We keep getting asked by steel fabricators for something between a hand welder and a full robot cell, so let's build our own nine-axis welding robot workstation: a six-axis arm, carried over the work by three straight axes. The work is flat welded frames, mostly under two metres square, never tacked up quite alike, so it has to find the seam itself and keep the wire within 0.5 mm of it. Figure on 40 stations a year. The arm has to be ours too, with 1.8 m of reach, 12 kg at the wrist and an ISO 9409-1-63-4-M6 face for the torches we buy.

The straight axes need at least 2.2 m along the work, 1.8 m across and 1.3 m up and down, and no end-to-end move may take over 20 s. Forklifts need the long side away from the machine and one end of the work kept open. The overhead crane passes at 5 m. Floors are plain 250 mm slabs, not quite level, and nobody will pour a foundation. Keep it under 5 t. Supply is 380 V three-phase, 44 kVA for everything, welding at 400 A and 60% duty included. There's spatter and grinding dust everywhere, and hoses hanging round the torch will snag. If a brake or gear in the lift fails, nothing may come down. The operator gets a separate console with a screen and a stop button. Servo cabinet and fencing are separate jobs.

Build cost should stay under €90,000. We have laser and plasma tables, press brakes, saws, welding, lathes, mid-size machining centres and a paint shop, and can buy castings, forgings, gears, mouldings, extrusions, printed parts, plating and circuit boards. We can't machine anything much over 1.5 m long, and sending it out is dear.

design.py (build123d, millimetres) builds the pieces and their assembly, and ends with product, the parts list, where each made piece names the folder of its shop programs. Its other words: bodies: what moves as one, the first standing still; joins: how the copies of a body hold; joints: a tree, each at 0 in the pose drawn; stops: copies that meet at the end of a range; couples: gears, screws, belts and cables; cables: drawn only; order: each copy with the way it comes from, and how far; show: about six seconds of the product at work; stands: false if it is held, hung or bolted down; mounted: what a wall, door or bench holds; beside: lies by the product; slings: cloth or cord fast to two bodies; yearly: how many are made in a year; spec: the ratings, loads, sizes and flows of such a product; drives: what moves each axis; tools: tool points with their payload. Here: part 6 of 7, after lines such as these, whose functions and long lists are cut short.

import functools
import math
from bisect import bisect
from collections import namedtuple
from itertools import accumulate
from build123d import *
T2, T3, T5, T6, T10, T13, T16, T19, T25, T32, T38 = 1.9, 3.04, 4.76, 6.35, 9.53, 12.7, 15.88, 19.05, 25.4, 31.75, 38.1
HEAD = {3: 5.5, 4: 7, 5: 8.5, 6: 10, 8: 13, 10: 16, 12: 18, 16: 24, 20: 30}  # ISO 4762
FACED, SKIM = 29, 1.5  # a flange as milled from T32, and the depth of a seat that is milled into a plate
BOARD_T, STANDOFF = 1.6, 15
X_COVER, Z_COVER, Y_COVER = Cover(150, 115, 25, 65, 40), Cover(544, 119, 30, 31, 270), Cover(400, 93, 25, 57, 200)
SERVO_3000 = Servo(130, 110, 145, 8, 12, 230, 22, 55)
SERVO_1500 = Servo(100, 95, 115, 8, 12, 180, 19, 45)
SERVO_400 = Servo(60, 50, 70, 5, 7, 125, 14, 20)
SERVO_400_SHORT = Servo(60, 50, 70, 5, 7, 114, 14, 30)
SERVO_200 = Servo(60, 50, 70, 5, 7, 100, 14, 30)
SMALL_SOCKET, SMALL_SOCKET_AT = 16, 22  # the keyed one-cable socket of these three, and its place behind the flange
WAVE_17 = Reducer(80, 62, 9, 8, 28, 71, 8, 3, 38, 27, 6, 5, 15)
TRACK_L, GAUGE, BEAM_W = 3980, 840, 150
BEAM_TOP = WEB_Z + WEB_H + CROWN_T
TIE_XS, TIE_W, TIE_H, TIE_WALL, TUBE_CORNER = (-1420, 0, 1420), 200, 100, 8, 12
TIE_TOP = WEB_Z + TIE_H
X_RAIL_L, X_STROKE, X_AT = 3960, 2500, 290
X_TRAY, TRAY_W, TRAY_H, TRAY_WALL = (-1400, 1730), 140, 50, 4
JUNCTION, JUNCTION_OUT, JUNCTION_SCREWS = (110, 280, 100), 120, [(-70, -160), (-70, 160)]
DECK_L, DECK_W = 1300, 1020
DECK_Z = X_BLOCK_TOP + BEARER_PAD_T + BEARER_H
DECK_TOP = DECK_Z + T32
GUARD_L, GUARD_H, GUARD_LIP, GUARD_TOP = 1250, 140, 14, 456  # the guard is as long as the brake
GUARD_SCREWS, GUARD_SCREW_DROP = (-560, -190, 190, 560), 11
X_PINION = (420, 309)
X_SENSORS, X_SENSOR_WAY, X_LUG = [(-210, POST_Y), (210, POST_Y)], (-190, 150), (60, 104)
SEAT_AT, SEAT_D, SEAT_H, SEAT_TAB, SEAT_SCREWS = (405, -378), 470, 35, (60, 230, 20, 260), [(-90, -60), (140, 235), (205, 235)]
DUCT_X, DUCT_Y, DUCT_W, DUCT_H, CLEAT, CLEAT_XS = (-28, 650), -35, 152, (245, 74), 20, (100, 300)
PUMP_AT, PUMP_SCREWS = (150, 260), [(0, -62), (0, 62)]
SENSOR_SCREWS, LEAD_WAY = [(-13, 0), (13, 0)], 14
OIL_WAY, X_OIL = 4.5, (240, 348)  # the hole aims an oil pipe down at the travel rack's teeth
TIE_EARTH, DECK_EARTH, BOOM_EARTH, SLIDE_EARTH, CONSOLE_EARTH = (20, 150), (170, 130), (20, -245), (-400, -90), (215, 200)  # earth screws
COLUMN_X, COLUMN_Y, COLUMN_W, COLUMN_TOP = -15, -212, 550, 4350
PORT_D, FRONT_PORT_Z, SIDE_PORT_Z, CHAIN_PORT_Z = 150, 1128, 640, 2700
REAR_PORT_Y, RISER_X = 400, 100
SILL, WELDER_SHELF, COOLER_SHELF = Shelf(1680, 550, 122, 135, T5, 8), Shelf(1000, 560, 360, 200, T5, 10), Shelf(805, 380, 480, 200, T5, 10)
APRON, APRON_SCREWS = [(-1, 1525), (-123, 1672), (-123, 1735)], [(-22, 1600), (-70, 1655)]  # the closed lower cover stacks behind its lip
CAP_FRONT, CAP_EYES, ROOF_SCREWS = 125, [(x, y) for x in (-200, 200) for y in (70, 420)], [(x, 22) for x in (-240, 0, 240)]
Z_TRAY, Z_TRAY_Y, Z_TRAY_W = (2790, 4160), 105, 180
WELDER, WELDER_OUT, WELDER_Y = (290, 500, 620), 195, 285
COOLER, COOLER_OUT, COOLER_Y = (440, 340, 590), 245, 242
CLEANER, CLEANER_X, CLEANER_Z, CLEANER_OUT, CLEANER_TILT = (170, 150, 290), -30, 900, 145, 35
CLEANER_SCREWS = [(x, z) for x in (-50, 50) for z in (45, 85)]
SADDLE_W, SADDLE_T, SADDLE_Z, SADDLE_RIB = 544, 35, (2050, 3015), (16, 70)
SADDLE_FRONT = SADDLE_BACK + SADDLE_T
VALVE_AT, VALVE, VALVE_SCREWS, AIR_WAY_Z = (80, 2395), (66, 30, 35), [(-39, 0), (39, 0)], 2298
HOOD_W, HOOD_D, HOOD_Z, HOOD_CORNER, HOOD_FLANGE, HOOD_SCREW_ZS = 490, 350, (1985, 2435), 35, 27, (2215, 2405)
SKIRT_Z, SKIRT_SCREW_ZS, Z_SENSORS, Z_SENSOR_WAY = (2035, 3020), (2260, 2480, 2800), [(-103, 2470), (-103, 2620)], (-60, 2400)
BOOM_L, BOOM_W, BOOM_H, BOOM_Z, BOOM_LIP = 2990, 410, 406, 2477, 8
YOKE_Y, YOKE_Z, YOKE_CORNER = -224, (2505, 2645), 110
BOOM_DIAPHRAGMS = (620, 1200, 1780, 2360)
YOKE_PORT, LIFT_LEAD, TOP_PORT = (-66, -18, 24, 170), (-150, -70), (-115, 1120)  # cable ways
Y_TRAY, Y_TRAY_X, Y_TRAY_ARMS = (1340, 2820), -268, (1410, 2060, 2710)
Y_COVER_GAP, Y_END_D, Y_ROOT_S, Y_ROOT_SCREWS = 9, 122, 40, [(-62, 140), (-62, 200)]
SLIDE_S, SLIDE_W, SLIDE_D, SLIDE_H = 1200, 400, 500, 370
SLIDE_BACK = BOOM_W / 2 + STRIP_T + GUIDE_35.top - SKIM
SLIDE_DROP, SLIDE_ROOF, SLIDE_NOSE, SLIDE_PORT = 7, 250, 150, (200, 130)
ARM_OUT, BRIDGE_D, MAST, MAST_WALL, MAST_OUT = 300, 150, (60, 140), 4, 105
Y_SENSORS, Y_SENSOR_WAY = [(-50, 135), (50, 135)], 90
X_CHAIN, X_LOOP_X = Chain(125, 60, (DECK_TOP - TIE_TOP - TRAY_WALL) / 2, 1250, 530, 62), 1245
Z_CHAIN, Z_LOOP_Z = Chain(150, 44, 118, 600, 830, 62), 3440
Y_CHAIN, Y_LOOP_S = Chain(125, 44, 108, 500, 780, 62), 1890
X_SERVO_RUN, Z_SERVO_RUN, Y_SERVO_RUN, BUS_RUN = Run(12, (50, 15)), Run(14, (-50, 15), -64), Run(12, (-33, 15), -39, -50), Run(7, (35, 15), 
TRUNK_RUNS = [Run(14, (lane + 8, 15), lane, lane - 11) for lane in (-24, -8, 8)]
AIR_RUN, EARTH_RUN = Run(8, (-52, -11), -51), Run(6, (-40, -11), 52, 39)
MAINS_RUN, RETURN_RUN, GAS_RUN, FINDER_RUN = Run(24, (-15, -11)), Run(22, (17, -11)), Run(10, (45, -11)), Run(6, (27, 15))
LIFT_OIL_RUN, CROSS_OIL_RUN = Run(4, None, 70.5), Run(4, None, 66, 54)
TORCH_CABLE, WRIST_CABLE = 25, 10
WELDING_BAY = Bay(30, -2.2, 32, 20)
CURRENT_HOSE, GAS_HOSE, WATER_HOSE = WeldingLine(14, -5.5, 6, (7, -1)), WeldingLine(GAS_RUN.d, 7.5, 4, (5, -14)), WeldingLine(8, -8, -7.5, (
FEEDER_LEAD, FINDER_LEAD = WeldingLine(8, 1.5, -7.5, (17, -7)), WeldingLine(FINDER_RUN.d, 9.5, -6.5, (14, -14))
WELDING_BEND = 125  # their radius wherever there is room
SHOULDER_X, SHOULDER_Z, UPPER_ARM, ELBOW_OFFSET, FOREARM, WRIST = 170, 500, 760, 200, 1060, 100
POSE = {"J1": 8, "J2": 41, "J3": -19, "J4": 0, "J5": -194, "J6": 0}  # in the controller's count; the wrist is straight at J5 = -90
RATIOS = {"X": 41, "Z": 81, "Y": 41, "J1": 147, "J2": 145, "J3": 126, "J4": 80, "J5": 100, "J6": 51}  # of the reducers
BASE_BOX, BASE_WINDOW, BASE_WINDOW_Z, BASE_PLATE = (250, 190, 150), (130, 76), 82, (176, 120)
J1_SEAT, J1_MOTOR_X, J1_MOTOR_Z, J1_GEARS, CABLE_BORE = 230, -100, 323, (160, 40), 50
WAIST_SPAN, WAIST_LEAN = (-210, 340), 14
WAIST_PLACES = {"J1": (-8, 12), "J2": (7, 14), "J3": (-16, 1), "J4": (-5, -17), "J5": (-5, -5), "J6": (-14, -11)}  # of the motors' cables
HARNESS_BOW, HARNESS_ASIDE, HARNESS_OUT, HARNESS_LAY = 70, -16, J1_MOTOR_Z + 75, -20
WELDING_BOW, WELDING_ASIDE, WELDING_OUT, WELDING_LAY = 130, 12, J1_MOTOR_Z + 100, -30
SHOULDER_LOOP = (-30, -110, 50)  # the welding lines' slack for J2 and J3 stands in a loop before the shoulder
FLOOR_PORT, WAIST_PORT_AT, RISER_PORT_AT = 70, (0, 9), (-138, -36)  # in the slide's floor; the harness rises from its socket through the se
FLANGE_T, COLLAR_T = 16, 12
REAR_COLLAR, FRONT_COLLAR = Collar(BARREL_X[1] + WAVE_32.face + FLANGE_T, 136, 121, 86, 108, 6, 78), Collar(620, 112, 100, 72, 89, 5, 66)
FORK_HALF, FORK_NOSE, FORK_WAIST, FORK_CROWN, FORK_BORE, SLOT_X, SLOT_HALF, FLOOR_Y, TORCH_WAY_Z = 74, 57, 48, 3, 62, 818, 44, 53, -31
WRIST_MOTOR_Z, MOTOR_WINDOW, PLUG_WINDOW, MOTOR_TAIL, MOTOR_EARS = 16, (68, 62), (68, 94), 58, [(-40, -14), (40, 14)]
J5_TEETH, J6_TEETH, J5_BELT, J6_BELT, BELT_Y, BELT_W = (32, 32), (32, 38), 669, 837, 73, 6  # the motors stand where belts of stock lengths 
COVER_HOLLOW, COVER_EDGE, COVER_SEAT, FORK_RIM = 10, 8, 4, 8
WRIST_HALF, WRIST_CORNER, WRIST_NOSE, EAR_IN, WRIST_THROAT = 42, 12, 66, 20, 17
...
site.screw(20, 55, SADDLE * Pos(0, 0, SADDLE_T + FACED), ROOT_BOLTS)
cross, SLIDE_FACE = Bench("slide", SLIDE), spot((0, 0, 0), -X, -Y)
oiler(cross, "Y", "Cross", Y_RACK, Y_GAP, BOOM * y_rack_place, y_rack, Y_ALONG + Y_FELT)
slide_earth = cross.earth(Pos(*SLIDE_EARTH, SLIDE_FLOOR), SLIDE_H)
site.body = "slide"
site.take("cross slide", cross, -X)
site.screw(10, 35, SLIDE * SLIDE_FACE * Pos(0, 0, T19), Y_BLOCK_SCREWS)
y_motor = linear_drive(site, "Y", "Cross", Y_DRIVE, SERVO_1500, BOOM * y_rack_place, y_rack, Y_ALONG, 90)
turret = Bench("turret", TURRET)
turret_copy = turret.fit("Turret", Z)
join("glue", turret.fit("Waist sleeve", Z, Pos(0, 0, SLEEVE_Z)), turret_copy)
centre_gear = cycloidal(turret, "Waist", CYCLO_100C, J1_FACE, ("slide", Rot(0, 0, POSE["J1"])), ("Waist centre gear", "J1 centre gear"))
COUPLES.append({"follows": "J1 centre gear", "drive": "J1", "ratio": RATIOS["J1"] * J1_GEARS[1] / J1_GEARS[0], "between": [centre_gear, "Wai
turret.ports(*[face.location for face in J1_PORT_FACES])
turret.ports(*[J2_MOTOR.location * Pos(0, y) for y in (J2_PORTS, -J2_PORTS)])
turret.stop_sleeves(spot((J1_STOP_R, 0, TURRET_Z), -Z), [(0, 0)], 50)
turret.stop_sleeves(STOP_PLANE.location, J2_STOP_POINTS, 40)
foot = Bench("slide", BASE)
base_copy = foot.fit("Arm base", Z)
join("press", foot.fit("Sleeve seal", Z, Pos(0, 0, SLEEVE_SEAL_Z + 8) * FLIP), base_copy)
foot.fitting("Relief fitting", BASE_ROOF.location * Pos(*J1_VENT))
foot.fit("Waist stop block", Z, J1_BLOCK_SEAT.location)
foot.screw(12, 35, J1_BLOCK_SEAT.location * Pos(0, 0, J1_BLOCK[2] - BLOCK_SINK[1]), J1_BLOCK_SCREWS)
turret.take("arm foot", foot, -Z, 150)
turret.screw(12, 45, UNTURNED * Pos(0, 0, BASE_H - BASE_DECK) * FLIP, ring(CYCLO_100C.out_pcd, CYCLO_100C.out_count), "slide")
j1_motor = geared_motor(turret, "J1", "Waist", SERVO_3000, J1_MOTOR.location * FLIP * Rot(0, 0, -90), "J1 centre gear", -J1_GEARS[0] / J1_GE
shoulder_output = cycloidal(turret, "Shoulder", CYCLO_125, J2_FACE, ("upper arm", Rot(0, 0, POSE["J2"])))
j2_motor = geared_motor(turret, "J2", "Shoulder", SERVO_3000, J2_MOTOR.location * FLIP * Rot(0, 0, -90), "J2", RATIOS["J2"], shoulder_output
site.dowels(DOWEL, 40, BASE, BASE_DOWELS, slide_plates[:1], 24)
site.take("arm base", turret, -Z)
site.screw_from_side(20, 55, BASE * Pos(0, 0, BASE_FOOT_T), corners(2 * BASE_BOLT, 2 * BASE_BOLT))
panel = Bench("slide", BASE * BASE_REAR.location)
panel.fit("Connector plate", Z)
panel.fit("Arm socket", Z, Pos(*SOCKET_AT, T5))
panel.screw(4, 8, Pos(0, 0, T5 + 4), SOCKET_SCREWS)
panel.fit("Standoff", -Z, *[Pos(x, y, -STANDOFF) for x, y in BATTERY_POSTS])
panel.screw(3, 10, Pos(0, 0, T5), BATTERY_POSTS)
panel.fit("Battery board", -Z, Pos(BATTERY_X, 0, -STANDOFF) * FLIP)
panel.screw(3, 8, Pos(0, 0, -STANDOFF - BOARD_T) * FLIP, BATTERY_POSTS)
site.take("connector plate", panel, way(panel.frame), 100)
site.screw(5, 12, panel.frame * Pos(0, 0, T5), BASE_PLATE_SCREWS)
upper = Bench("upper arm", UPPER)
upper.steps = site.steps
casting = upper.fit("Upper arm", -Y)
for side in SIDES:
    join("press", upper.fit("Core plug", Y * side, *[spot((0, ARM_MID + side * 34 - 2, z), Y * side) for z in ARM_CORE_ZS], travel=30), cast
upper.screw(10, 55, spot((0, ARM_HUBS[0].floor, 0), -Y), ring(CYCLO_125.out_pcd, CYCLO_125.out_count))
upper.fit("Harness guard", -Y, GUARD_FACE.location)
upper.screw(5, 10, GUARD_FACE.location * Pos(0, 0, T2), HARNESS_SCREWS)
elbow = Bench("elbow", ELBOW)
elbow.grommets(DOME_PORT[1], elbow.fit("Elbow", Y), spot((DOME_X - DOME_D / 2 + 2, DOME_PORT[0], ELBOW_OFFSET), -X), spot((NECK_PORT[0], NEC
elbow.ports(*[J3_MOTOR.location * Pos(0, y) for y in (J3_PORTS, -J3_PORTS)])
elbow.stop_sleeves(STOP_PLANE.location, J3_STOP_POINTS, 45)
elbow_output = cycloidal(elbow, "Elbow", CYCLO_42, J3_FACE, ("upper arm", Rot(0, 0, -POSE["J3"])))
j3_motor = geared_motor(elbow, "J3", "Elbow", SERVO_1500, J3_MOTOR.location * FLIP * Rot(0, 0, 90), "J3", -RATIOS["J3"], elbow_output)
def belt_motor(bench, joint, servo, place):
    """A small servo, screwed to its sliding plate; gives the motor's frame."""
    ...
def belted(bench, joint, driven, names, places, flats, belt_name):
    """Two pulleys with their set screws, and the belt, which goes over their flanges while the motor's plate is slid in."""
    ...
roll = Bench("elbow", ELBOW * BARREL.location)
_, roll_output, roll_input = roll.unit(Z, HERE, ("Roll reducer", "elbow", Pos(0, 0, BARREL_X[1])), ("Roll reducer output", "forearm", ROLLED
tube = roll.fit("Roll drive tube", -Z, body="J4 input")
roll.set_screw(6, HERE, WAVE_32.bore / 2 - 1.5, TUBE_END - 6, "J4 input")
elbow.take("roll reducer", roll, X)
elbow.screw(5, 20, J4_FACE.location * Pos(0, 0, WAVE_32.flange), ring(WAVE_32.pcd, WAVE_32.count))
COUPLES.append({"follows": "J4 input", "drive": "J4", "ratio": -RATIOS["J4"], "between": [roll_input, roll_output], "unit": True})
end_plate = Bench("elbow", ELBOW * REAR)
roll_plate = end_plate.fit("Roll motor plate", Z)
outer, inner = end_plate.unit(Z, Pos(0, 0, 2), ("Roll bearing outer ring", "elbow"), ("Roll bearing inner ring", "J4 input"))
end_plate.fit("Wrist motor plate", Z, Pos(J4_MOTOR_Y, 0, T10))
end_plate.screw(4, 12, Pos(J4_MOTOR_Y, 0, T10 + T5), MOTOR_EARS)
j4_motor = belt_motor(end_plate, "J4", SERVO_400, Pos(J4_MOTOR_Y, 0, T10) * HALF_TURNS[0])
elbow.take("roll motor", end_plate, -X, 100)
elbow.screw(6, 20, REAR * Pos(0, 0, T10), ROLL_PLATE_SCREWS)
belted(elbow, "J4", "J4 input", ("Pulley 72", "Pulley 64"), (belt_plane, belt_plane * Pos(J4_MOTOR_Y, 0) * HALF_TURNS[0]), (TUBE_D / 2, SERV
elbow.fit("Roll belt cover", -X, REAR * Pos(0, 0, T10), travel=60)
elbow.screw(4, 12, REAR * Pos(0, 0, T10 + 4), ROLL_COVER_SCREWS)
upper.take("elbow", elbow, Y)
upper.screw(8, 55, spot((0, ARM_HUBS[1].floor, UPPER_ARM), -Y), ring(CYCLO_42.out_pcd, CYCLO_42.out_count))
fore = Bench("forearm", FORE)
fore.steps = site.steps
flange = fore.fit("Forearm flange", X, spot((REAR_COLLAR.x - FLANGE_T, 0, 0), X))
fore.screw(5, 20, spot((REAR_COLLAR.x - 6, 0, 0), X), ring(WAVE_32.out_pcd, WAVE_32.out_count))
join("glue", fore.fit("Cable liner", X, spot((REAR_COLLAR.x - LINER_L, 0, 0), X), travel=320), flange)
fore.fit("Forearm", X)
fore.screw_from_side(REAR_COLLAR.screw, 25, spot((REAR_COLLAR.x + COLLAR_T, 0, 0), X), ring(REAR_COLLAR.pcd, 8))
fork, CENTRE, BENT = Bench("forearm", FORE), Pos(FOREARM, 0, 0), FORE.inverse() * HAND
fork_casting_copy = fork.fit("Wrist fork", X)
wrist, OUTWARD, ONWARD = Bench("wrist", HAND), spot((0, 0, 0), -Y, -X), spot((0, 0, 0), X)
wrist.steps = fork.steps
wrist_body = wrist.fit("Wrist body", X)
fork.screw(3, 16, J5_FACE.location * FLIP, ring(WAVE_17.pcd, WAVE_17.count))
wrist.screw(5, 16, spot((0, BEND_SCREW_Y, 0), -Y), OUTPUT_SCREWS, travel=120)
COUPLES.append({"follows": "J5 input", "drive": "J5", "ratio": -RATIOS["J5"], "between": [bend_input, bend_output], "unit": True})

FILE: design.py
join("press", wrist.fit("Sealing cap", -Y, OUTWARD * Pos(0, 0, CAP_Y)), wrist_body)
join("press", wrist.fit("Cable guide", X, ONWARD), wrist_body)
cartridge, TWISTED = Bench("wrist", HAND), Rot(0, 0, POSE["J6"])
trunnion = cartridge.fit("Trunnion", Y, OUTWARD * Pos(0, 0, WRIST_HALF))
outer, inner = cartridge.unit(Y, OUTWARD * Pos(0, 0, FLOOR_Y - TRUNNION_BEARING.width), ("Trunnion bearing outer ring", "forearm"), ("Trunnion bearing inner ring", "wrist"))
join("press", [outer], fork_casting_copy)
join("press", [inner], trunnion)
_, twist_output, twist_input = cartridge.unit(-Y, J6_FACE.location, ("Twist reducer", "wrist"), ("Twist reducer output", "J6 pinion", TWISTED), ("Twist wave generator", "J6 input", HALF_TURNS[0]))
mitre_pinion = cartridge.fit("Mitre pinion", Y, OUTWARD * TWISTED.inverse(), body="J6 pinion")
cartridge.screw(5, 12, spot((0, -PINION_SCREW_Y, 0), Y) * TWISTED, OUTPUT_SCREWS, "J6 pinion")
wrist.take("twist reducer", cartridge, -Y, 100)
wrist.screw(3, 30, J6_FACE.location * FLIP, ring(WAVE_17.pcd, WAVE_17.count))
for body in ("J6 pinion", "J6 input"):
    hinge(body, "wrist", body, HAND * J6_FACE.location, -Z)
twist = Bench("wrist", HAND * ONWARD)
twist_housing = twist.fit("Twist housing", Z)
_, inner = twist.unit(-Z, Pos(0, 0, TWIST_BEARING_X), ("Twist bearing outer ring", "wrist"), ("Twist bearing inner ring", "tool"))
join("press", twist.fit("Twist seal", Z, Pos(0, 0, TWIST_END - 8)), twist_housing)
twist.body = "tool"
join("press", [inner], twist.fit("Twist spindle", -Z, TWISTED))
twist.fit("Guide ring", Z, Pos(0, 0, SPINDLE_END - 2 + RING_CORD / 2))
tool_flange, = twist.fit("Tool flange", Z, TWISTED)
mitre_wheel = twist.fit("Mitre wheel", -Z, TWISTED)
twist.screw(4, 60, TWISTED * Pos(0, 0, WRIST - 4.5), SPINDLE_SCREWS)
wrist.take("twist spindle", twist, X, 100)
wrist.screw(5, 25, ONWARD * Pos(0, 0, TWIST_END - 6), ring(TWIST_PCD, 4))
wrist.ports(*[face.location for face in WRIST_PORT_FACES])
COUPLES.append({"follows": "J6 pinion", "drive": "J6", "ratio": -1, "between": mitre_pinion + mitre_wheel})
COUPLES.append({"follows": "J6 input", "drive": "J6 pinion", "ratio": -RATIOS["J6"], "between": [twist_input, twist_output], "unit": True})
wrist_motors = {}
for side, joint, servo, teeth in ((1, "J5", SERVO_200, J5_TEETH), (-1, "J6", SERVO_400_SHORT, J6_TEETH)):
    cheek, at = CHEEKS[side].location, WRIST_MOTOR_AT[side]
    mount = Bench("forearm", FORE * cheek * Pos(*at, FLOOR_Y))
    mount.fit("Wrist motor plate", Z)
    wrist_motors[side] = belt_motor(mount, joint, servo, HALF_TURNS[side < 0])
    fork.take(f"{joint} motor", mount, Y * side, 150)
    belted(fork, joint, f"{joint} input", [f"Pulley {count}" for count in teeth], ((CENTRE * cheek if side > 0 else BENT * OUTWARD) * Pos(0, 0, BELT_Y), cheek * Pos(*at, BELT_Y) * HALF_TURNS[side < 0]), (6, 6), f"{joint} belt")
    fork.screw(4, 12, cheek * Pos(*at, FLOOR_Y + T5), MOTOR_EARS)
    fork.fit("Fork cover", Y * side, cheek * Pos(0, 0, FORK_HALF))
    fork.screw(3, 10, cheek * Pos(0, 0, FORK_HALF + COVER_SEAT), COVER_SCREWS)
DRIVES[-1]["with"] = "J5"  # the J6 rotor turns with J5 too, but its couple counts J6 alone
fore.take("wrist", fork, X, 100)
fore.screw_from_side(FRONT_COLLAR.screw, 20, spot((FRONT_COLLAR.x - COLLAR_T, 0, 0), -X), ring(FRONT_COLLAR.pcd, 8))

# ---------------------------------------------------------------- Welding equipment
tool = Bench("tool", TOOL)
tool.steps = site.steps
torch = tool.unit(X, HERE, ("Collision sensor", "tool"), ("Torch body", "tool"), ("Torch neck", "tool"), travel=60)
tool.screw(6, 16, spot((10, 0, 0), X), ring(TOOL_PCD, 4))
tool.dowels(FINDER_PIN, 10, SENSOR_FLAT.location, FINDER_DOWELS, torch[:1], 6)
finder = Bench("tool", TOOL)
finder_bracket = finder.fit("Finder bracket", Z)
finder.weld("Finder lead guard", -Y, finder_bracket)
finder.grommets(LEAD_WAY, finder_bracket, spot((*FINDER_WAY, FINDER_PATH[0][1]), -Z))
finder.fit("Seam finder", Z, FINDER_FACE.offset(-T5).location)
finder.screw(5, 12, FINDER_FACE.location, corners(50, 36))
tool.take("seam finder", finder, Z, 6)
tool.around(-Y * 200)
tool.screw(5, 12, SENSOR_FLAT.offset(T5).location, FINDER_SCREWS)
feeder = Bench("elbow", ELBOW)
feeder.fit("Feeder bracket", Z)
feeder.fit("Wire feeder", Z, Pos(FEEDER_X, 0, FEEDER_Z))
feeder.screw(6, 16, Pos(FEEDER_X, 0, FEEDER_Z - T5) * Rot(0, 180, 0), FEEDER_FEET)
site.take("wire feeder", feeder, way(ELBOW, -X))
site.screw(6, 16, ELBOW * J3_MOTOR.offset(T5).location, FEEDER_SCREWS, "elbow")
reel = Bench("turret", TURRET * SPOOL_FACE.location)
reel.fit("Spool bracket", Z)
spindle = Pos(SPOOL_AT[0], SPOOL_AT[2], T6)
spool_parts = reel.unit(Z, spindle, ("Spool hub", "turret"), ("Wire spool", "spool"), ("Wire coil", "spool"))
hinge("spool", "turret", "spool", reel.frame * spindle, holds_by=spool_parts[:2])
reel.screw(12, 25, Pos(SPOOL_AT[0], SPOOL_AT[2]) * FLIP, [(0, 0)])
reel.fit("Wire guide", Z, Pos(*WIRE_GUIDE, T6))
reel.screw(8, 20, Pos(*WIRE_GUIDE) * FLIP, [(0, 0)])
site.take("wire spool", reel, way(reel.frame), 100)
site.screw(8, 20, reel.frame * Pos(0, 0, T6), SPOOL_SCREWS, "turret")

site.body = "carriage"
ON_DECK = Pos(X_AT, 0, DECK_TOP)
site.fit("Lubricator", Z, ON_DECK * Pos(*PUMP_AT))
site.screw(6, 16, ON_DECK * Pos(*PUMP_AT, 5), PUMP_SCREWS)
WELDER_WALL, COOLER_WALL = COLUMN * spot((COLUMN_W / 2, WELDER_Y, WELDER_SHELF.top), Z, Y), COLUMN * spot((-COLUMN_W / 2, COOLER_Y, COOLER_SHELF.top), Z, -Y)
for name, brace, shelf, wall in (("Cover sill", "Sill gusset", SILL, COLUMN * Pos(0, 0, SILL.top)), ("Welder shelf", "Shelf gusset", WELDER_SHELF, WELDER_WALL), ("Cooler shelf", "Shelf gusset", COOLER_SHELF, COOLER_WALL)):
    ledge = Bench("carriage", wall)
    ledge.weld(brace, -Z, ledge.fit(name, Z), *[spot((side * (shelf.width - T5) / 2, -shelf.t, -shelf.t), X, -Y) for side in SIDES])
    site.take(name.lower(), ledge, way(wall, -Y))
    site.screw(shelf.screw, 20, wall * spot((0, -shelf.t, 0), -Y), shelf_screws(shelf))
WELDER_PLACE, COOLER_PLACE = WELDER_WALL * spot((0, -WELDER_OUT, 0), Z, -Y), COOLER_WALL * spot((0, -COOLER_OUT, 0), Z, Y)
site.unit(Z, WELDER_PLACE, ("Welder", "carriage"), ("Welder end", "carriage"), ("Welder end", "carriage", HALF_TURNS[0]), ("Welder panel", "carriage"))
site.unit(Z, COOLER_PLACE, ("Cooler", "carriage"), ("Cooler tank window", "carriage"))
for place, size in ((WELDER_PLACE, WELDER), (COOLER_PLACE, COOLER)):
    site.screw(8, 16, place * Pos(0, 0, -T5) * FLIP, case_feet(size))
cleaner = Bench("carriage", COLUMN * Pos(CLEANER_X, 0, CLEANER_Z))
cleaner.steps = site.steps
cleaner.fit("Cleaner bracket", -Y)
cleaner.screw(8, 20, spot((0, -T6, 0), -Y), CLEANER_SCREWS)
cleaner.unit(CLEANER_SEAT.z_dir, CLEANER_SEAT.location, ("Torch cleaner", "carriage"), ("Cleaner head", "carriage"))
cleaner.screw(8, 20, CLEANER_SEAT.offset(-T6).location * FLIP, corners(100, 90))

# ---------------------------------------------------------------- Chains and covers
site.chain("Travel chain", X_CHAIN, X_LOOP, X, "track", "carriage")
duct = Bench("carriage", ON_DECK * Pos(DUCT_X[0], DUCT_Y))
duct_roof = duct.fit("Duct roof", Z, Pos(0, 0, DUCT_H[0]) * Rot(0, DUCT_SLOPE, 0))
for side in SIDES:
    duct.weld("Duct side", Y * side, duct_roof, spot((0, side * (DUCT_W - T2) / 2, 0), -Y))
site.take("cable duct", duct, Z, 50)
for side in SIDES:
    site.screw(6, 12, ON_DECK * spot((0, DUCT_Y + side * DUCT_W / 2, CLEAT / 2), Y * side), [(x, 0) for x in CLEAT_XS])
pan = Bench("carriage", ON_DECK * Pos(*SEAT_AT))
pan.weld("Drum seat rim", Z, pan.fit("Drum seat", Z), Pos(0, 0, T5))
site.take("drum seat", pan, Z)
site.screw(6, 16, pan.frame * Pos(0, 0, T5), SEAT_SCREWS)
for turn in HALF_TURNS:
    edge = CARRIAGE * turn * Pos(0, DECK_W / 2, GUARD_TOP)
    site.fit("Carriage guard", way(edge, Y), edge)
    site.screw(6, 16, edge * spot((0, T2, -GUARD_SCREW_DROP), Y), [(x, 0) for x in GUARD_SCREWS])
site.fit("Slide cover", -X, SLIDE, body="slide", travel=350)
for face in SLIDE_COVER_FACES:
    site.screw(5, 12, SLIDE * face.offset(T2).location, row(SLIDE_W - T13, 2), "slide")
site.body = "boom"
for title, y in (("front", -GAUGE / 2), ("rear", GAUGE / 2)):
    for size, end, length in zip(("Long", "Short"), SIDES, X_COVERS):
        site.bellows(f"{size} {title} bellows", X_COVER, spot((end * TRACK_L / 2, y, BEAM_TOP + 1), -X * end, -Y * end), length, "track", "carriage", T6)
site.fit("Cover roof", Z, COLUMN * Pos(0, 0, COLUMN_TOP), body="carriage")
site.screw(6, 16, COLUMN * Pos(0, 0, COLUMN_TOP + T5), ROOF_SCREWS, "carriage")
for name, z, end, length in zip(("Lower lift cover", "Upper lift cover"), (SILL.top, COLUMN_TOP), SIDES, Z_COVERS):
    site.bellows(name, Z_COVER, COLUMN * spot((0, -1, z), -Z * end, X * end), length, "carriage", "boom", T5)
apron = Bench("carriage", COLUMN)
wedge = apron.fit("Sill apron", -Y)
for side in SIDES:
    apron.weld("Apron cheek", X * side, wedge, spot((side * (SILL.width + T2) / 2 - T2 / 2, 0, 0), X))
site.take("sill apron", apron, -Y)
for side in SIDES:
    site.screw(5, 8, COLUMN * spot((side * (SILL.width / 2 + T2), 0, 0), X * side), [(y, side * z) for y, z in APRON_SCREWS], "carriage")

RAIL_SIDE = BOOM * Pos(-BOOM_W / 2, 0)
site.fit("Cross root plate", -X, RAIL_SIDE)
site.screw(6, 12, RAIL_SIDE * spot((-T3, 0, 0), -X), [(y, -z) for y, z in Y_ROOT_SCREWS])
site.fit("Cross end plate", -X, RAIL_SIDE * spot((0, -Y_TIP_S, 0), -Y))
site.screw(8, 20, RAIL_SIDE * spot((0, -Y_TIP_S - T6, 0), -Y), Y_END_SCREWS)
for name, s, end, length, plate in zip(("Inner cross bellows", "Outer cross bellows"), (Y_ROOT_S, Y_TIP_S), SIDES, Y_COVERS, (T3, T6)):
    site.bellows(name, Y_COVER, RAIL_SIDE * spot((-Y_COVER_GAP, -s, BOOM_H / 2), Y * end, -Z * end), length, "boom", "slide", plate)
for side in SIDES:
    site.fit("Saddle skirt", X * side, COLUMN * spot((side * (SADDLE_W + T2) / 2 - T2 / 2, 0, 0), X))
    site.screw(6, 12, SADDLE * spot((side * (SADDLE_W / 2 + T2), 0, SADDLE_T / 2), X * side), [(z, 0) for z in SKIRT_SCREW_ZS])
hood = Bench("boom", COLUMN * Pos(0, -SADDLE_FRONT, 0))
shell = hood.fit("Lift hood", Z)
for direction, z in ((-Z, HOOD_Z[0]), (Z, HOOD_Z[1] - T2)):
    hood.weld("Hood lid", direction, shell, Pos(0, 0, z))
site.take("lift hood", hood, -Y, 400)
site.screw(6, 12, SADDLE * Pos(0, 0, SADDLE_T + T2), HOOD_SCREWS)
site.fit("Lift chain yoke", X, COLUMN)
site.screw(8, 16, COLUMN * spot((BOOM_W / 2 + T6, 0, 0), X), YOKE_SCREWS)
site.chain("Lift chain", Z_CHAIN, Z_LOOP, Z, "carriage", "boom")
site.chain("Cross chain", Y_CHAIN, Y_LOOP, -Y, "boom", "slide")

# ---------------------------------------------------------------- Console: TIG-welded sheet
console = Bench("track", Pos(*CONSOLE_AT))
plinth = console.fit("Console base", Z, Pos(0, 0, CONSOLE_Z))
console_sides = console.weld("Console side", Z, plinth, *[spot((x, 0, 0), X) for x in (-CONSOLE_W / 2, CONSOLE_IN)])
console_front = console.weld("Console front", -Y, console_sides)
console.weld("Console fascia", -Y, console_front)
console.weld("Weld nut", -DESK.z_dir, console_front, *[DESK.location * Pos(x, y, -T2) * FLIP for x, y in SCREEN_SCREWS])
runners = console.weld("Drawer runner", Y, console_front, *[spot((side * RUNNER_X, 0, 0), X) for side in SIDES])
console.weld("Console nape", -DESK.z_dir, console_sides, travel=20)
console.around(Y * 300)
console.weld("Drawer case bottom", Y, console_sides + runners)
console.weld("Door batten", Y, console_sides, *[spot((0, CONSOLE_D - T2, z), -Y) for z in BATTEN_ZS])
console_feet = console.fit("Console foot", -Z, *[Pos(x, y) for x, y in CONSOLE_FEET], travel=20)
FASCIA = DESK.offset(T2).location
console.fit("Push button", DESK.z_dir, *[FASCIA * Pos(x, y) for x, y in BUTTONS[:2]])
console.fit("Stop button", DESK.z_dir, FASCIA * Pos(*BUTTONS[2]))
console.fit("Button nut", -DESK.z_dir, *[FASCIA * Pos(x, y) for x, y in BUTTONS], travel=40)
console.around(DESK.y_dir * (SCREEN_AT - BUTTON_AT), DESK.z_dir * 150)
console.unit(DESK.z_dir, FASCIA * Pos(0, SCREEN_AT), ("Monitor", "track"), ("Monitor screen", "track"))
console.screw(4, 12, FASCIA * Pos(0, 0, 3), SCREEN_SCREWS)
tray_bench = Bench("drawer", console.frame * Pos(0, -DRAWER_OUT, DRAWER_Z))
drawer = tray_bench.fit("Drawer", Z)
drawer_front, = tray_bench.weld("Drawer front", -Y, drawer, spot((0, 0, DRAWER[2] / 2), -Y))
tray_bench.weld("Weld nut", Z, drawer, *[Pos(x, y, T2) for x, y in DRAWER_NUTS])
slide_places, PULLED = [spot((side * DRAWER[0] / 2, 0, DRAWER_MID), X * side) for side in SIDES], Pos(-DRAWER_OUT, 0)
for place in slide_places:
    console.unit(Y, place, ("Drawer slide", "track"), ("Drawer slide bar", "drawer", PULLED), travel=400)
    console.screw(4, 10, place * Pos(0, 0, BALL_SLIDE[2] - 1.5) * FLIP, [(y, 0) for y in CASE_SCREW_YS], travel=25)
    console.around(Y * 400)
console.take("drawer", tray_bench, -Y)
for place in slide_places:
    for point, onward in zip(TRAY_SCREWS, (Z * 80, Y * 400)):
        console.screw(4, 8, place * PULLED * Pos(0, 0, -T2) * FLIP, [point], "drawer")
        console.around(onward)
KEYS = Pos(0, KEYBOARD_Y - DRAWER_OUT, DRAWER_Z + T2)
console.fit("Keyboard", Z, KEYS, body="drawer", travel=60)
console.screw(4, 8, KEYS * Pos(0, 0, 6), KEYBOARD_SCREWS, "drawer")
console.fit("Drawer case top", Y)
console.screw(4, 10, spot((0, BOX_BACK, DRAWER_MID), Y), row(2 * RUNNER_X, 2))
drawer_stop, = console.screw(4, 6, Pos(0, T2 + HEAD[4] / 2, DRAWER_Z) * FLIP, [(0, 0)], "drawer")
console.around(Z * -400, Y * 400)
slide("drawer", "track", "drawer", tray_bench.frame.position, Y, (0, DRAWER_OUT), [(drawer_stop, console_front[0]), (drawer_front, console_front[0])])
console.fit("Host computer", Z, Pos(*COMPUTER_AT, CONSOLE_FLOOR))
console.screw(5, 10, Pos(*COMPUTER_AT, CONSOLE_FLOOR + 3), COMPUTER_SCREWS)
console.fit("Standoff", Z, *[Pos(x, y, CONSOLE_FLOOR) for x, y in ADAPTER_POSTS])
console.screw(3, 16, Pos(0, 0, CONSOLE_Z) * FLIP, [(x, -y) for x, y in ADAPTER_POSTS])
console.fit("Adapter board", Z, Pos(*ADAPTER_AT, CONSOLE_FLOOR + STANDOFF))
console.screw(3, 8, Pos(0, 0, CONSOLE_FLOOR + STANDOFF + BOARD_T), ADAPTER_POSTS, travel=150)
console.around(Y * 400)
console_earth = console.earth(spot((*CONSOLE_EARTH, CONSOLE_FLOOR), Z, -X), 250)
console.fit("Console door", Y)
console.screw(5, 8, spot((0, CONSOLE_D, 0), Y), [p for z in BATTEN_ZS for p in row(440, 2, -z)])
console.fit("Cable grip", Z, Pos(*GRIP_AT, CONSOLE_FLOOR))
console.screw(5, 50, Pos(*GRIP_AT, CONSOLE_FLOOR + GRIP[2]), GRIP_SCREWS)
track.take("console", console, Z)
work = track.fit("Workpiece", -Y, Pos(*WORK_AT), travel=20)


# ================================================================ Cables and hoses
# Plugs, glands, ties and the combs that grip the cables at both ends of each chain aren't drawn
CABLES, RUBBER, EARTH = [], "black rubber", "#9db83a plastic"


def beside(path, offset):
    """The same way for another cable of a bundle, which starts 'offset' from it."""
    ways = [(b - a).normalized() for (_, a), (_, b) in zip(path, path[1:])]
    lane = []
    for (body, point), before, after in zip(path, [ways[0], *ways], [*ways, ways[-1]]):
        mitre = (before + after).normalized()
        lane.append((body, point + offset - before * (offset.dot(mitre) / before.dot(mitre))))
        offset = offset - mitre * (2 * offset.dot(mitre))
    return lane


def winding(path, start, end):
    """The same, in a bundle that turns evenly about its way, from the offset 'start' on the first leg to 'end' on the last."""
    heading = Axis((0, 0, 0), path[1][1] - path[0][1])
    turn = start.get_signed_angle(beside(path[::-1], end)[-1][1] - path[0][1], heading.direction)
    turns = [0, *(turn * k / (len(path) - 3) for k in range(len(path) - 2)), turn]
    return [beside(path, start.rotate(heading, angle))[k] for k, angle in enumerate(turns)]


def cable(d, path, finish=RUBBER, radius=0):
    """A cable along a path whose corners are rounded to four diameters, or to 'radius' where there is room."""
    legs = [b - a for (_, a), (_, b) in zip(path, path[1:])]
    wanted = [0, *(max(radius, 4 * d) * math.tan(math.radians(a.get_angle(b)) / 2) for a, b in zip(legs, legs[1:])), 0]
    room = [min(1, leg.length / max(a + b, 1)) for leg, a, b in zip(legs, wanted, wanted[1:])]
    cuts = [cut * min(a, b) for cut, a, b in zip(wanted, [1, *room], [*room, 1])]
    through = []
    for k, leg in enumerate(legs):
        heading = leg.normalized()
        for body, point in ((path[k][0], path[k][1] + heading * cuts[k]), (path[k + 1][0], path[k + 1][1] - heading * cuts[k + 1])):
            if not through or (point - through[-1][1]).length > d / 2:
                through.append([body, point, heading])
    through[-1][1] = path[-1][1]
    CABLES.append({"d": d, "finish": finish, "through": through})
    return CABLES[-1]


def in_chain(chain, loop, fixed, moving, lane, layer=0):
    r, count = chain.radius + layer, 8 if layer else 4
    bend = [(x, lane, z) for x, z in ring(2 * r / math.cos(math.pi / 2 / count), 2 * count, 90 / count - 90)[:count]]
    return via(fixed, loop, (-chain.fixed, lane, -r)) + via(moving, loop, *bend, (-chain.moving, lane, r))


def branch(trunk, near):
    """The start of a branch: the point of a laid cable that is nearest to a path's first."""
    # Its splitter or tee isn't drawn
    return [min(((body, point) for body, point, _ in trunk["through"]), key=lambda entry: (entry[1] - near[0][1]).length)]


def to_servo(d, path, servo, frame, out=70):
    """Ends a hybrid servo cable: power and brake on one socket, the encoder's branch on the other."""
    body, face = path[-1][0], -servo.frame / 2 - 22
    power, encoder = (via(body, frame, (0, face - out, -share * servo.length), (0, face, -share * servo.length)) for share in (0.45, 0.9))
    cable(6, branch(cable(d, path + power), path[-1:]) + encoder)


def to_column(run):
    """From the connector box through the travel chain and the duct into the column."""
    lane, layer = run.travel
    box = via("track", Pos(TIE_XS[0], DUCT_Y, TIE_TOP + layer), (JUNCTION[0] / 2 + 20 - JUNCTION_OUT, lane, 32), (100, lane, 32), (400, lane, TRAY_WALL + X_CHAIN.height / 2))
    duct = via("carriage", ON_DECK * Pos(0, DUCT_Y + lane, -layer), (X_LOOP_X - X_CHAIN.moving - X_AT - 35, 0, X_CHAIN.height / 2), (90, 0, SIDE_PORT_Z - DECK_TOP))
    return box + in_chain(X_CHAIN, X_LOOP, "track", "carriage", lane, -layer) + duct + via("carriage", COLUMN, (RISER_X - layer, DUCT_Y - COLUMN_Y + lane, SIDE_PORT_Z - layer))


def rear_port(lane, out, layer=0):
    """Out of the column through the second port under the welder."""
    return via("carriage", COLUMN * Pos(0, REAR_PORT_Y + lane, SIDE_PORT_Z + layer), (RISER_X, 0, 0), (COLUMN_W / 2 + out, 0, 0))


def to_welder(x, lane, layer, z=70, socket=17):
    """From the column to the back of the welder."""
    back, out = WELDER[1] / 2, 100 + x / 3
    return rear_port(lane, out, layer) + via("carriage", WELDER_PLACE, (out - WELDER_OUT, back + 110, -200), (x, back + 110, z), (x, back + socket, z))


def up_column(lane, d):
    """Up the column and out of its port to the lift chain."""
    x, y, z = Z_CHAIN_OUT - Z_CHAIN.height / 2 - 2 * Z_CHAIN.radius, Z_TRAY_Y + lane, CHAIN_PORT_Z - 1.3 * d
    return via("carriage", COLUMN, (RISER_X, DUCT_Y - COLUMN_Y + lane, 2200), (RISER_X, y, 2500), (RISER_X, y, z), (x, y, z))


def behind_yoke(lane):
    """From the lift chain, in two layers, into the boom's root."""
    x, y, low, z = Z_CHAIN_OUT - Z_CHAIN.height / 2, Z_TRAY_Y + lane, YOKE_Z[0] + 60 - 0.8 * (lane % 72), BOOM_Z + sum(YOKE_PORT[2:]) / 2 - lane
    layer = x - 36 * (lane > 0)
    return via("boom", COLUMN, (x, y, low), (layer, YOKE_Y + YOKE_CORNER + 10, low), (layer - YOKE_CORNER + 20, YOKE_Y + 30, z), (lane, YOKE_Y + 30, z))


def along_boom(lane):
    """Through the boom and out of its top to the cross chain."""
    hole, floor = BOOM * Pos(TOP_PORT[0] + lane, -TOP_PORT[1], BOOM_H), BOOM_H + T6 + TRAY_WALL + Y_CHAIN.height / 2
    along = via("boom", BOOM, (lane - 40, -BOOM_DIAPHRAGMS[0], BOOM_H / 2)) + via("boom", hole, (0, 0, -BOOM_H / 2), (0, 0, 75))
    return along + via("boom", BOOM, (Y_TRAY_X + lane, 40 - Y_TRAY[0], floor))


def down_mast(lane):
    x, z = Y_TRAY_X + SLIDE_BACK + lane, MAST_TOP + T6 + Y_CHAIN.height / 2
    return via("slide", SLIDE, (x, 230 + lane, z), (-MAST_OUT - 60 - lane, 230 + lane, z + 35), (-MAST_OUT, lane, z + 60), (-MAST_OUT, lane, SLIDE_TOP - 70))


def to_boom(run):
    """Up the column, through the lift chain and behind the yoke."""
    return up_column(run.lift, run.d) + in_chain(Z_CHAIN, Z_LOOP, "carriage", "boom", -run.lift)[:-1] + behind_yoke(run.lift)


def to_slide(run):
    """Along the boom, through the cross chain and down the mast."""
    return to_boom(run) + along_boom(run.cross) + in_chain(Y_CHAIN, Y_LOOP, "boom", "slide", run.cross) + down_mast(run.cross)


def out_of_slide(run, out):
    x, z = run.cross - SLIDE_PORT[0], SLIDE_FLOOR + SLIDE_NOSE
    return to_slide(run) + via("slide", SLIDE, (x, 125, SLIDE_TOP - 80), (x, 135, z), (x, SLIDE_W / 2 + out, z))


def into_hood(x, y, z):
    """Down through the boom's bottom, beside the lift motor's cable, to the height z."""
    return via("boom", BOOM * Pos(x, y), (*LIFT_LEAD, 90), (*LIFT_LEAD, z - BOOM_Z))


def on_floor(d, *points):
    return via("track", Pos(0, 0, d / 2 + 1), *[(x, y, 0) for x, y in points])


# Linear axes: a hybrid cable to each motor, and the sensor bus with its branches.
to_servo(X_SERVO_RUN.d, to_column(X_SERVO_RUN) + rear_port(30, 90, -22) + via("carriage", ON_DECK, (190, X_PINION[1] - 60, 175)), SERVO_1500, x_motor)
to_servo(Z_SERVO_RUN.d, to_column(Z_SERVO_RUN) + to_boom(Z_SERVO_RUN) + via("boom", BOOM, (*LIFT_LEAD, 110), (*LIFT_LEAD, -100)), SERVO_3000, z_motor, 60)
to_servo(Y_SERVO_RUN.d, to_column(Y_SERVO_RUN) + to_slide(Y_SERVO_RUN) + via("slide", SLIDE, (-MAST_OUT - 20, -150, SLIDE_TOP - 70)), SERVO_1500, y_motor)
inner_lead, outer_lead = (via("slide", SLIDE * SLIDE_FACE, (2.6 * u, SLIDE_TOP - 70, 60), (2.6 * u, Y_SENSOR_WAY, 60), (u, Y_SENSOR_WAY, 60), (u, Y_SENSOR_WAY, -10), (u, z - 13, -10)) for u, z in Y_SENSORS)
bus = cable(BUS_RUN.d, to_column(BUS_RUN) + to_slide(BUS_RUN) + inner_lead)
cable(5, branch(bus, inner_lead) + outer_lead)
for x, z in Z_SENSORS:
    lead = into_hood(14, 0, Z_SENSOR_WAY[1])
    cable(5, branch(bus, lead) + lead + via("boom", SADDLE, (*Z_SENSOR_WAY, 80), (*Z_SENSOR_WAY, -18), (Z_SENSOR_WAY[0], z, -18), (x + 13, z, -18)))
bus_tap = branch(bus, via("carriage", COLUMN, (RISER_X, DUCT_Y - COLUMN_Y, SIDE_PORT_Z + 40)))
for x, y in X_SENSORS:
    cable(5, bus_tap + via("carriage", CARRIAGE * Pos(0, 0, DECK_Z - 18), (*X_SENSOR_WAY, 150), (*X_SENSOR_WAY, 0), (x, y - 50, 0), (x, y - 13, 0)))
cable(5, bus_tap + rear_port(0, 80, -30) + via("carriage", ON_DECK * Pos(*PUMP_AT), (-90, 0, 35), (-45, 0, 35)))
to_cleaner = via("carriage", COLUMN * Pos(CLEANER_X, 0), (30, 90, FRONT_PORT_Z), (30, -60, FRONT_PORT_Z), (115, -40, CLEANER_Z), (100, -50, CLEANER_Z - 330), (100, -180, CLEANER_Z - 330))
to_cleaner += via("carriage", cleaner.frame * CLEANER_SEAT.location, (150, 0, 60), (CLEANER[0] / 2, 0, 60))
cable(8, bus_tap + to_cleaner, radius=60)

# Air at 6 bar: to the torch cleaner, and through the valve to both rail clamps, which close when it vents.
PORTS = SADDLE * Pos(*VALVE_AT, SADDLE_T + VALVE[2])
air = cable(AIR_RUN.d, to_column(AIR_RUN) + to_boom(AIR_RUN) + into_hood(0, -14, VALVE_AT[1]) + via("boom", PORTS, (-6, 0, 74), (-6, 0, 0)))
cable(8, branch(air, to_cleaner) + beside(to_cleaner, Z * -10), radius=60)
lead = into_hood(-11, 10, VALVE_AT[1])
cable(5, branch(bus, lead) + lead + via("boom", PORTS, (-24, 0, 50), (-24, 0, 0)))
for (x, z), side in zip(AIR_WAYS, SIDES):
    cable(6, via("boom", PORTS, (18 + 6 * side, -6, 0), (18 + 6 * side, -6, 30)) + via("boom", SADDLE, (x - 30 * side, z + 62, SADDLE_T + 65), (x, z, SADDLE_T + 65), (x, z, SKIM - 3)))

# Oil: a pipe from the lubricator ends over the travel rack's teeth, and one in the axle of each felt pinion.
PUMP = ON_DECK * Pos(*PUMP_AT, 35)
cable(4, via("carriage", PUMP, (45, 30, 0), (80, 30, 0)) + via("carriage", ON_DECK * Pos(*X_OIL), (0, 0, 35), (0, 0, BEAM_TOP + RACK_LEG + 2 - DECK_TOP)))
lift_oil = to_boom(LIFT_OIL_RUN) + into_hood(0, 14, Z_FELT_AT[1]) + via("boom", SADDLE * Pos(*Z_FELT_AT, SADDLE_T), (0, 0, 80), (0, 0, 0))
cross_oil = to_slide(CROSS_OIL_RUN) + via("slide", SLIDE * SLIDE_FACE * Pos(*Y_FELT_AT), (0, 110, MAST_OUT - 20), (0, 0, MAST_OUT - 20), (0, 0, T19))
for lane, onward in ((8, lift_oil), (14, cross_oil)):
    cable(4, via("carriage", PUMP, (-45, lane + 10, 0), (-85, lane + 10, 0)) + rear_port(lane, 80, -32)[::-1] + onward)

# Earth, 10 mm2: from the connector box to the track, and through the chains to the carriage, the boom and the slide.
cable(6, via("track", Pos(TIE_XS[0], 70, TIE_TOP + 32), (JUNCTION[0] / 2 + 20 - JUNCTION_OUT, -25, 0), (TIE_EARTH[0], -25, 0)) + track_earth, EARTH)
earth = cable(EARTH_RUN.d, to_column(EARTH_RUN) + to_slide(EARTH_RUN) + via("slide", SLIDE, (-MAST_OUT - 130, SLIDE_EARTH[1], SLIDE_TOP - 70), (-MAST_OUT - 170, SLIDE_EARTH[1], SLIDE_FLOOR + 60)) + slide_earth, EARTH)
cable(6, branch(earth, bus_tap) + rear_port(-14, 90, -30) + deck_earth, EARTH)
cable(6, branch(earth, via("boom", BOOM, (0, -BOOM_DIAPHRAGMS[0], BOOM_H / 2))) + boom_earth, EARTH)

# The arm's three trunk cables, and its harness through the hollow waist, along the upper arm and through the elbow's dome.
for run, (x, y) in zip(TRUNK_RUNS, shifted(ring(17, 3), SOCKET_AT)):
    cable(run.d, to_column(run) + out_of_slide(run, 220) + via("slide", panel.frame, (x, y, 170), (x, y, T5 + 60)))
cable(4, via("slide", panel.frame * Pos(0, 0, -STANDOFF - BOARD_T), (BATTERY_X + BATTERY_PLUG, 0, 0), (BATTERY_X + BATTERY_PLUG, 0, -35), (SOCKET_AT[0] + 8, 13, -35), (SOCKET_AT[0] + 8, 13, 0)))
SPAN_START = BASE * Pos(0, WAIST_LEAN, WAIST_SPAN[0])
HARNESS_MIDDLE = sum((Vector(place) for place in WAIST_PLACES.values()), Vector()) / len(WAIST_PLACES)
bow = via("slide", SPAN_START * Pos(HARNESS_MIDDLE), (0, 0, 0), (0, 0, -HARNESS_BOW)) + via("slide", BASE * Pos(*RISER_PORT_AT), (0, 0, WAIST_SPAN[0] - HARNESS_BOW), (0, 0, BASE_WINDOW_Z))
bow += via("slide", panel.frame, (*SOCKET_AT, T5 - 20))
shoulder = via("turret", TURRET * Pos(HARNESS_ASIDE, 0), (0, 0, WAIST_SPAN[1]), (0, 0, HARNESS_OUT), (0, -130, HARNESS_OUT)) + via("turret", TURRET * Pos(SHOULDER_X, GUARD_PAD[1] - 15, SHOULDER_Z), (-130, 0, -110), (0, 0, 0))
harness = shoulder + via("upper arm", UPPER * Pos(16, GUARD_PAD[1] - GUARD_RISE / 2, 0), (0, 0, GUARD_PAD[0] - 130), (0, 0, GUARD_PAD[0] + 130), (0, 0, UPPER_ARM))

harness += via("elbow", ELBOW, (10, -140, ELBOW_OFFSET - 30), (70, DOME_PORT[0], ELBOW_OFFSET), (DOME_X, DOME_PORT[0], ELBOW_OFFSET), (DOME_X, -30, NECK_PORT[1] + 36), (NECK_PORT[0], -6, NECK_PORT[1]),
               (NECK_PORT[0], 105, NECK_PORT[1]))
AHEAD, ACROSS = (way(TURRET * Rot(0, 0, HARNESS_LAY), direction) for direction in (X, Y))


def in_waist(place, out):
    """Along the free straight through the waist, and on to the height 'out' on the turret."""
    return via("slide", SPAN_START, (*place, 0)) + via("turret", TURRET * Pos(*place), (0, 0, WAIST_SPAN[1]), (0, 0, out))


def to_turret(joint):
    """A motor's cable, which nothing holds between the arm's socket and its first tie on the turret."""
    place = WAIST_PLACES[joint]
    return beside(bow, way(BASE, Vector(place) - HARNESS_MIDDLE))[:0:-1] + in_waist(place, HARNESS_OUT - abs(place[1]))


def to_elbow(joint, offset):
    """A cable of the harness, close to its fellows from the waist on."""
    return to_turret(joint) + beside(harness, offset)[2:]


to_servo(Z_SERVO_RUN.d, to_turret("J1") + via("turret", TURRET, (-10, 125, J1_MOTOR_Z + 75), (-200, 110, J1_MOTOR_Z + 104)), SERVO_3000, j1_motor, 50)
to_servo(Z_SERVO_RUN.d, to_turret("J2") + via("turret", TURRET, (10, 70, SHOULDER_Z - 40)), SERVO_3000, j2_motor, 55)
to_servo(Y_SERVO_RUN.d, to_elbow("J3", AHEAD * -8), SERVO_1500, j3_motor, 45)
cable(WRIST_CABLE, to_elbow("J4", AHEAD * 8) + via("elbow", j4_motor * Pos(0, -SERVO_400.frame / 2 - SMALL_SOCKET, -SMALL_SOCKET_AT), (0, -45, 0), (0, 0, 0)))
for side, motor in wrist_motors.items():
    liner = via("elbow", ELBOW * Pos(15, 0, ELBOW_OFFSET), (0, 100 + 6 * side, -75), (0, 12.5, -5.5 * side))
    liner += via("forearm", FORE, (REAR_COLLAR.x + 30, 12.5, -5.5 * side), (500, 8 + 12 * side, 8 - 13 * side), (FRONT_COLLAR.x - 10, 19.5 * side, -8))
    plug = (FORE.inverse() * motor * Pos(0, -(SERVO_200.frame + SMALL_SOCKET) / 2, -SMALL_SOCKET_AT)).position  # angled toward the forearm
    cable(WRIST_CABLE, to_elbow("J5" if side > 0 else "J6", ACROSS * (8 * side)) + liner + via("forearm", FORE, (FRONT_COLLAR.x + 36, plug.Y, plug.Z), plug - X * SMALL_SOCKET / 2))

# Welding: supply, both leads of the arc, the five lines to the feeder, the wire conduit and the torch cable, which twists on the axes of J4 and J6.
# The five lines have no common sleeve. They and the arm's harness are PUR robot types, for bends of 7.5 diameters in a chain and 180 degrees of twist a metre.
# The current hose (35 mm2) carries the returning water; the block in the column where the welder's lead and the cooler's hoses meet them isn't drawn
cable(MAINS_RUN.d, to_column(MAINS_RUN) + to_welder(-75, 42, 12))
cable(RETURN_RUN.d, to_column(RETURN_RUN) + to_welder(0, -35, 10))
WATER_BLOCK = COLUMN * Pos(RISER_X, DUCT_Y - COLUMN_Y + WELDING_BAY.lift, FRONT_PORT_Z + 200)
lift_bay, cross_bay = in_chain(Z_CHAIN, Z_LOOP, "carriage", "boom", -WELDING_BAY.lift), in_chain(Y_CHAIN, Y_LOOP, "boom", "slide", WELDING_BAY.cross)
over_motor = via("slide", SPAN_START * Pos(WELDING_ASIDE, 0), (0, -90, -WELDING_BOW), (0, 0, -WELDING_BOW), (0, 0, 0))
to_feeder = via("turret", TURRET * Pos(WELDING_ASIDE, 0), (0, 0, WAIST_SPAN[1]), (0, 0, WELDING_OUT), (0, GUARD_PAD[1] - 21, WELDING_OUT))
to_feeder += via("turret", TURRET * Pos(SHOULDER_X, GUARD_PAD[1], SHOULDER_Z), (*SHOULDER_LOOP[:2], WELDING_OUT - SHOULDER_Z), SHOULDER_LOOP)
to_feeder += via("upper arm", UPPER * Pos(-15, GUARD_PAD[1] - GUARD_RISE / 2, 0), (0, 0, GUARD_PAD[0] - 220), (0, 0, UPPER_ARM - 60))
to_feeder += via("elbow", ELBOW * Pos(FEEDER_X + 50, 0, FEEDER_Z + 30), (20, -190, 0), (0, -FEEDER[1] / 2, 0))


def welding_line(line):
    """From the water block through both chains and the waist to the feeder; nothing holds it between the mast's foot and its first tie on the turret."""
    enters, leaves, hangs = Vector(0, line.lane, -line.layer), Vector(0, line.lane, line.layer), Vector(-line.layer, -line.lane).rotate(Axis.Z, WELDING_LAY)
    path = beside(via("carriage", WATER_BLOCK, (0, 0, 0)) + up_column(WELDING_BAY.lift, WELDING_BAY.width) + lift_bay, way(Z_LOOP, enters))
    path += winding(lift_bay[-1:] + behind_yoke(WELDING_BAY.lift) + along_boom(WELDING_BAY.cross) + cross_bay[:1], way(Z_LOOP, leaves), way(Y_LOOP, enters))[1:]
    path += beside(cross_bay, way(Y_LOOP, enters))[1:]
    path += winding(cross_bay[-1:] + down_mast(WELDING_BAY.cross) + over_motor, way(Y_LOOP, leaves), way(BASE, hangs))[1:-2]
    path += via("slide", SPAN_START, (*line.waist, -WELDING_BOW - line.waist[1]))
    return path + in_waist(line.waist, WELDING_OUT + line.waist[1]) + beside(to_feeder, way(TURRET, hangs))[2:]


current, gas, water, feeder_lead, finder_lead = (welding_line(line) for line in (CURRENT_HOSE, GAS_HOSE, WATER_HOSE, FEEDER_LEAD, FINDER_LEAD))
cable(RETURN_RUN.d, to_welder(75, 3, 28)[::-1] + [("carriage", current[0][1] - Z * 190), current[0]])
cable(CURRENT_HOSE.d, current, radius=WELDING_BEND)
cable(GAS_HOSE.d, to_column(GAS_RUN) + gas, radius=WELDING_BEND)
cable(WATER_HOSE.d, water, radius=WELDING_BEND)
cable(FEEDER_LEAD.d, to_welder(-40, 0, 60, 150, 0)[::-1] + feeder_lead, radius=WELDING_BEND)
cable(FINDER_LEAD.d, to_column(FINDER_RUN) + finder_lead, radius=WELDING_BEND)
INLET = ELBOW * Pos(FEEDER_X - FEEDER[0] / 2, 0, ELBOW_OFFSET)
guide = reel.frame * Pos(*WIRE_GUIDE, T6 + 58)
cable(1.2, via("turret", reel.frame, (SPOOL_AT[0] - SPOOL_D / 2 + 10, SPOOL_AT[2] + 12, T6 + 58)) + via("turret", guide, (0, -13, 0)), "copper")
cable(8, via("turret", guide, (0, -13, 0), (0, 150, 0)) + via("elbow", INLET, *CONDUIT_LOOP, (-30, 0, 0)), radius=250)
bend = via("forearm", FORE, (REAR_COLLAR.x + 30, -6.5, 0), (FRONT_COLLAR.x - 40, 0, 0), (FRONT_COLLAR.x + 34, 0, TORCH_WAY_Z + 2), (SLOT_X + 60, 0, TORCH_WAY_Z))
bend += via("wrist", HAND, (-90, 0, 0), (40, 0, 0))  # its slack lies in the fork's open slot
cable(TORCH_CABLE, via("elbow", ELBOW * Pos(0, 0, ELBOW_OFFSET), (FEEDER_X + FEEDER[0] / 2 + 55, -6.5, 0)) + bend + via("tool", TOOL, (20, 0, 0)))
lead = via("tool", TOOL, (FINDER_WAY[0], -26, 0), (*FINDER_WAY, 0), (*FINDER_WAY, 44))  # the seam finder's cores leave the torch cable at the collision sensor
cable(4, lead + via("tool", TOOL * FINDER_FACE.offset(-T5 - FINDER[2] / 2).location, (-FINDER[0] / 2 - 26, 45, 0), (-FINDER[0] / 2 - 16, 45, 0)), radius=30)
for (x, _), hose in zip(row(60, 2), (current, water)):
    coupling = via("carriage", COOLER_PLACE * Pos(x, -COOLER[1] / 2, COOLER[2] - 150), (0, -22, 0), (0, -85, 0), (-30, -85, -480))
    cable(11, coupling + via("carriage", COLUMN * Pos(CLEANER_X - 20, 0, FRONT_PORT_Z + x / 2), (-220, -70, -150), (0, -70, 0), (0, 100, 0)) + hose[:1], radius=60)
cable(8, to_welder(-115, 0, -4, 150, 0)[::-1] + via("carriage", COLUMN * Pos(CLEANER_X - 45, 0, FRONT_PORT_Z), (0, 100, 0), (0, -45, 0), (-260, -45, -100)) + via("carriage", COOLER_PLACE * Pos(150, -COOLER[1] / 2, 60), (0, -70, 0), (0, 0, 0)))

# On the floor: the console's two cables and the return lead from the work.
BOX_FACE = Pos(TIE_XS[0] - JUNCTION_OUT - JUNCTION[0] / 2 - 20, 0, TIE_TOP + 32)
COMPUTER, ADAPTER = console.frame * Pos(*COMPUTER_AT, CONSOLE_FLOOR + 30), console.frame * Pos(*ADAPTER_AT, CONSOLE_FLOOR + STANDOFF + BOARD_T)
for (size, offset), start in zip(GRIP_LANES.items(), (via("track", COMPUTER, (86, 75, 0)), via("track", ADAPTER, (-48, 0, 0), (-48, 0, 60)))):
    floor = beside(on_floor(size, *FLOOR_WAY), X * offset)
    door = via("track", console.frame * Pos(*GRIP_AT, CONSOLE_FLOOR + GRIP_Z), (offset, -30, 0), (offset, 110, 0))
    console_cable = cable(size, start + door + floor + via("track", BOX_FACE * Pos(0, DUCT_Y + offset), (-260, 0, 0), (0, 0, 0)), radius=400)
cable(4, branch(console_cable, via("track", ADAPTER, (-60, 30, 55))) + console_earth, EARTH)
cable(6, branch(console_cable, via("track", ADAPTER, (-48, 0, 30))) + via("track", ADAPTER, (-30, 0, 55), (35, 0, 55), (35, 0, 14)))  # the stop button's two pairs
cable(RETURN_RUN.d, via("track", Pos(*WORK_AT) * Pos(WORK[0] / 2, WORK[1] / 2 - 20, WORK[2] - 40), (0, 0, 0), (140, 0, 0)) + on_floor(RETURN_RUN.d, *RETURN_WAY) + via("track", BOX_FACE * Pos(0, 70), (-330, 0, 0), (0, 0, 0)), radius=300)

# In the console: the buttons and the supplies of monitor and computer on the adapter board; video and keyboard on the computer.
for (x, y), terminal in zip(BUTTONS, (-20, 5, 35)):
    cable(5, via("track", console.frame * FASCIA * Pos(x, y), (0, 0, -40), (0, 0, -62)) + via("track", console.frame, (CONSOLE_IN - 8, 40, CONSOLE_BOX[1] + 30), (CONSOLE_IN - 8, 40, CONSOLE_FLOOR + 250))
          + via("track", ADAPTER, (terminal, -30, 70), (terminal, -30, 0)))
screen_lead = via("track", console.frame * FASCIA * Pos(-170, SCREEN_AT - SCREEN[1] / 2 + 16, -30), (0, 0, 0), (0, -70, 0))
screen_lead += via("track", console.frame, (8 - CONSOLE_IN, 40, CONSOLE_BOX[1] + 20), (8 - CONSOLE_IN, 40, CONSOLE_FLOOR + 150))
cable(7, screen_lead + via("track", COMPUTER, (-150, -20, 0), (-110, -20, 0)))
cable(5, [(body, point + Y * 8) for body, point in screen_lead] + via("track", ADAPTER, (20, 30, 90), (20, 30, 0)))
cable(4, via("drawer", tray_bench.frame, (-150, KEYBOARD_Y + KEYBOARD[1] / 2, 12), (-150, DRAWER[1] - 25, 12)) + via("track", console.frame, (-150, BOX_BACK - 30, DRAWER_Z + 12), (-150, BOX_BACK - 30, DRAWER_Z - 14), (-150, 40, DRAWER_Z - 14),
                                                                                             (-150, 20, CONSOLE_FLOOR + 30)) + via("track", COMPUTER, (-60, -75, 0)))
cable(5, via("track", COMPUTER, (110, 0, 0), (140, 0, 0), (150, 20, 50)) + via("track", ADAPTER, (0, 30, 60), (0, 30, 0)))

def copies(name, piece):
    return [place * piece for place in PLACES[name]]


if __name__ == "__main__":
    assembly = Compound(children=[
        *copies("Beam sole", make_beam_sole()),  # Beam sole
        *copies("Beam web", make_beam_web()),  # Beam web
        *copies("Beam crown", make_beam_crown()),  # Beam crown
        *copies("Travel rail seat", make_travel_rail_seat()),  # Travel rail seat
        *copies("Beam rib", make_beam_rib()),  # Beam rib
        *copies("Beam cheek", make_beam_cheek()),  # Beam cheek
        *copies("Beam slope", make_beam_slope()),  # Beam slope
        *copies("End tie", make_end_tie()),  # End tie
        *copies("Middle tie", make_middle_tie()),  # Middle tie
        *copies("Travel rack seat", make_travel_rack_seat()),  # Travel rack seat
        *copies("Travel chain tray", make_travel_chain_tray()),  # Travel chain tray
        *copies("Anchor", make_anchor()),  # Anchor
        *copies("Floor plate", make_floor_plate()),  # Floor plate
        *copies("Foot pad", make_foot_pad()),  # Foot pad
        *copies("Anchor nut", make_anchor_nut()),  # Anchor nut
        *copies("Foot shim", make_foot_shim()),  # Foot shim
        *copies("Travel rail bed", make_travel_rail_bed()),  # Travel rail bed
        *copies("Travel rail", make_travel_rail()),  # Travel rail
        *copies("Travel rack", make_travel_rack()),  # Travel rack
        *copies("Connector box", make_connector_box()),  # Connector box
        *copies("Earth lug", make_earth_lug()),  # Earth lug
        *copies("Toothed washer", make_toothed_washer()),  # Toothed washer
        *copies("Deck", make_deck()),  # Deck
        *copies("Deck rib", make_deck_rib()),  # Deck rib
        *copies("Deck end rib", make_deck_end_rib()),  # Deck end rib
        *copies("Bearer", make_bearer()),  # Bearer
        *copies("Bearer cap", make_bearer_cap()),  # Bearer cap
        *copies("Bearer pad", make_bearer_pad()),  # Bearer pad
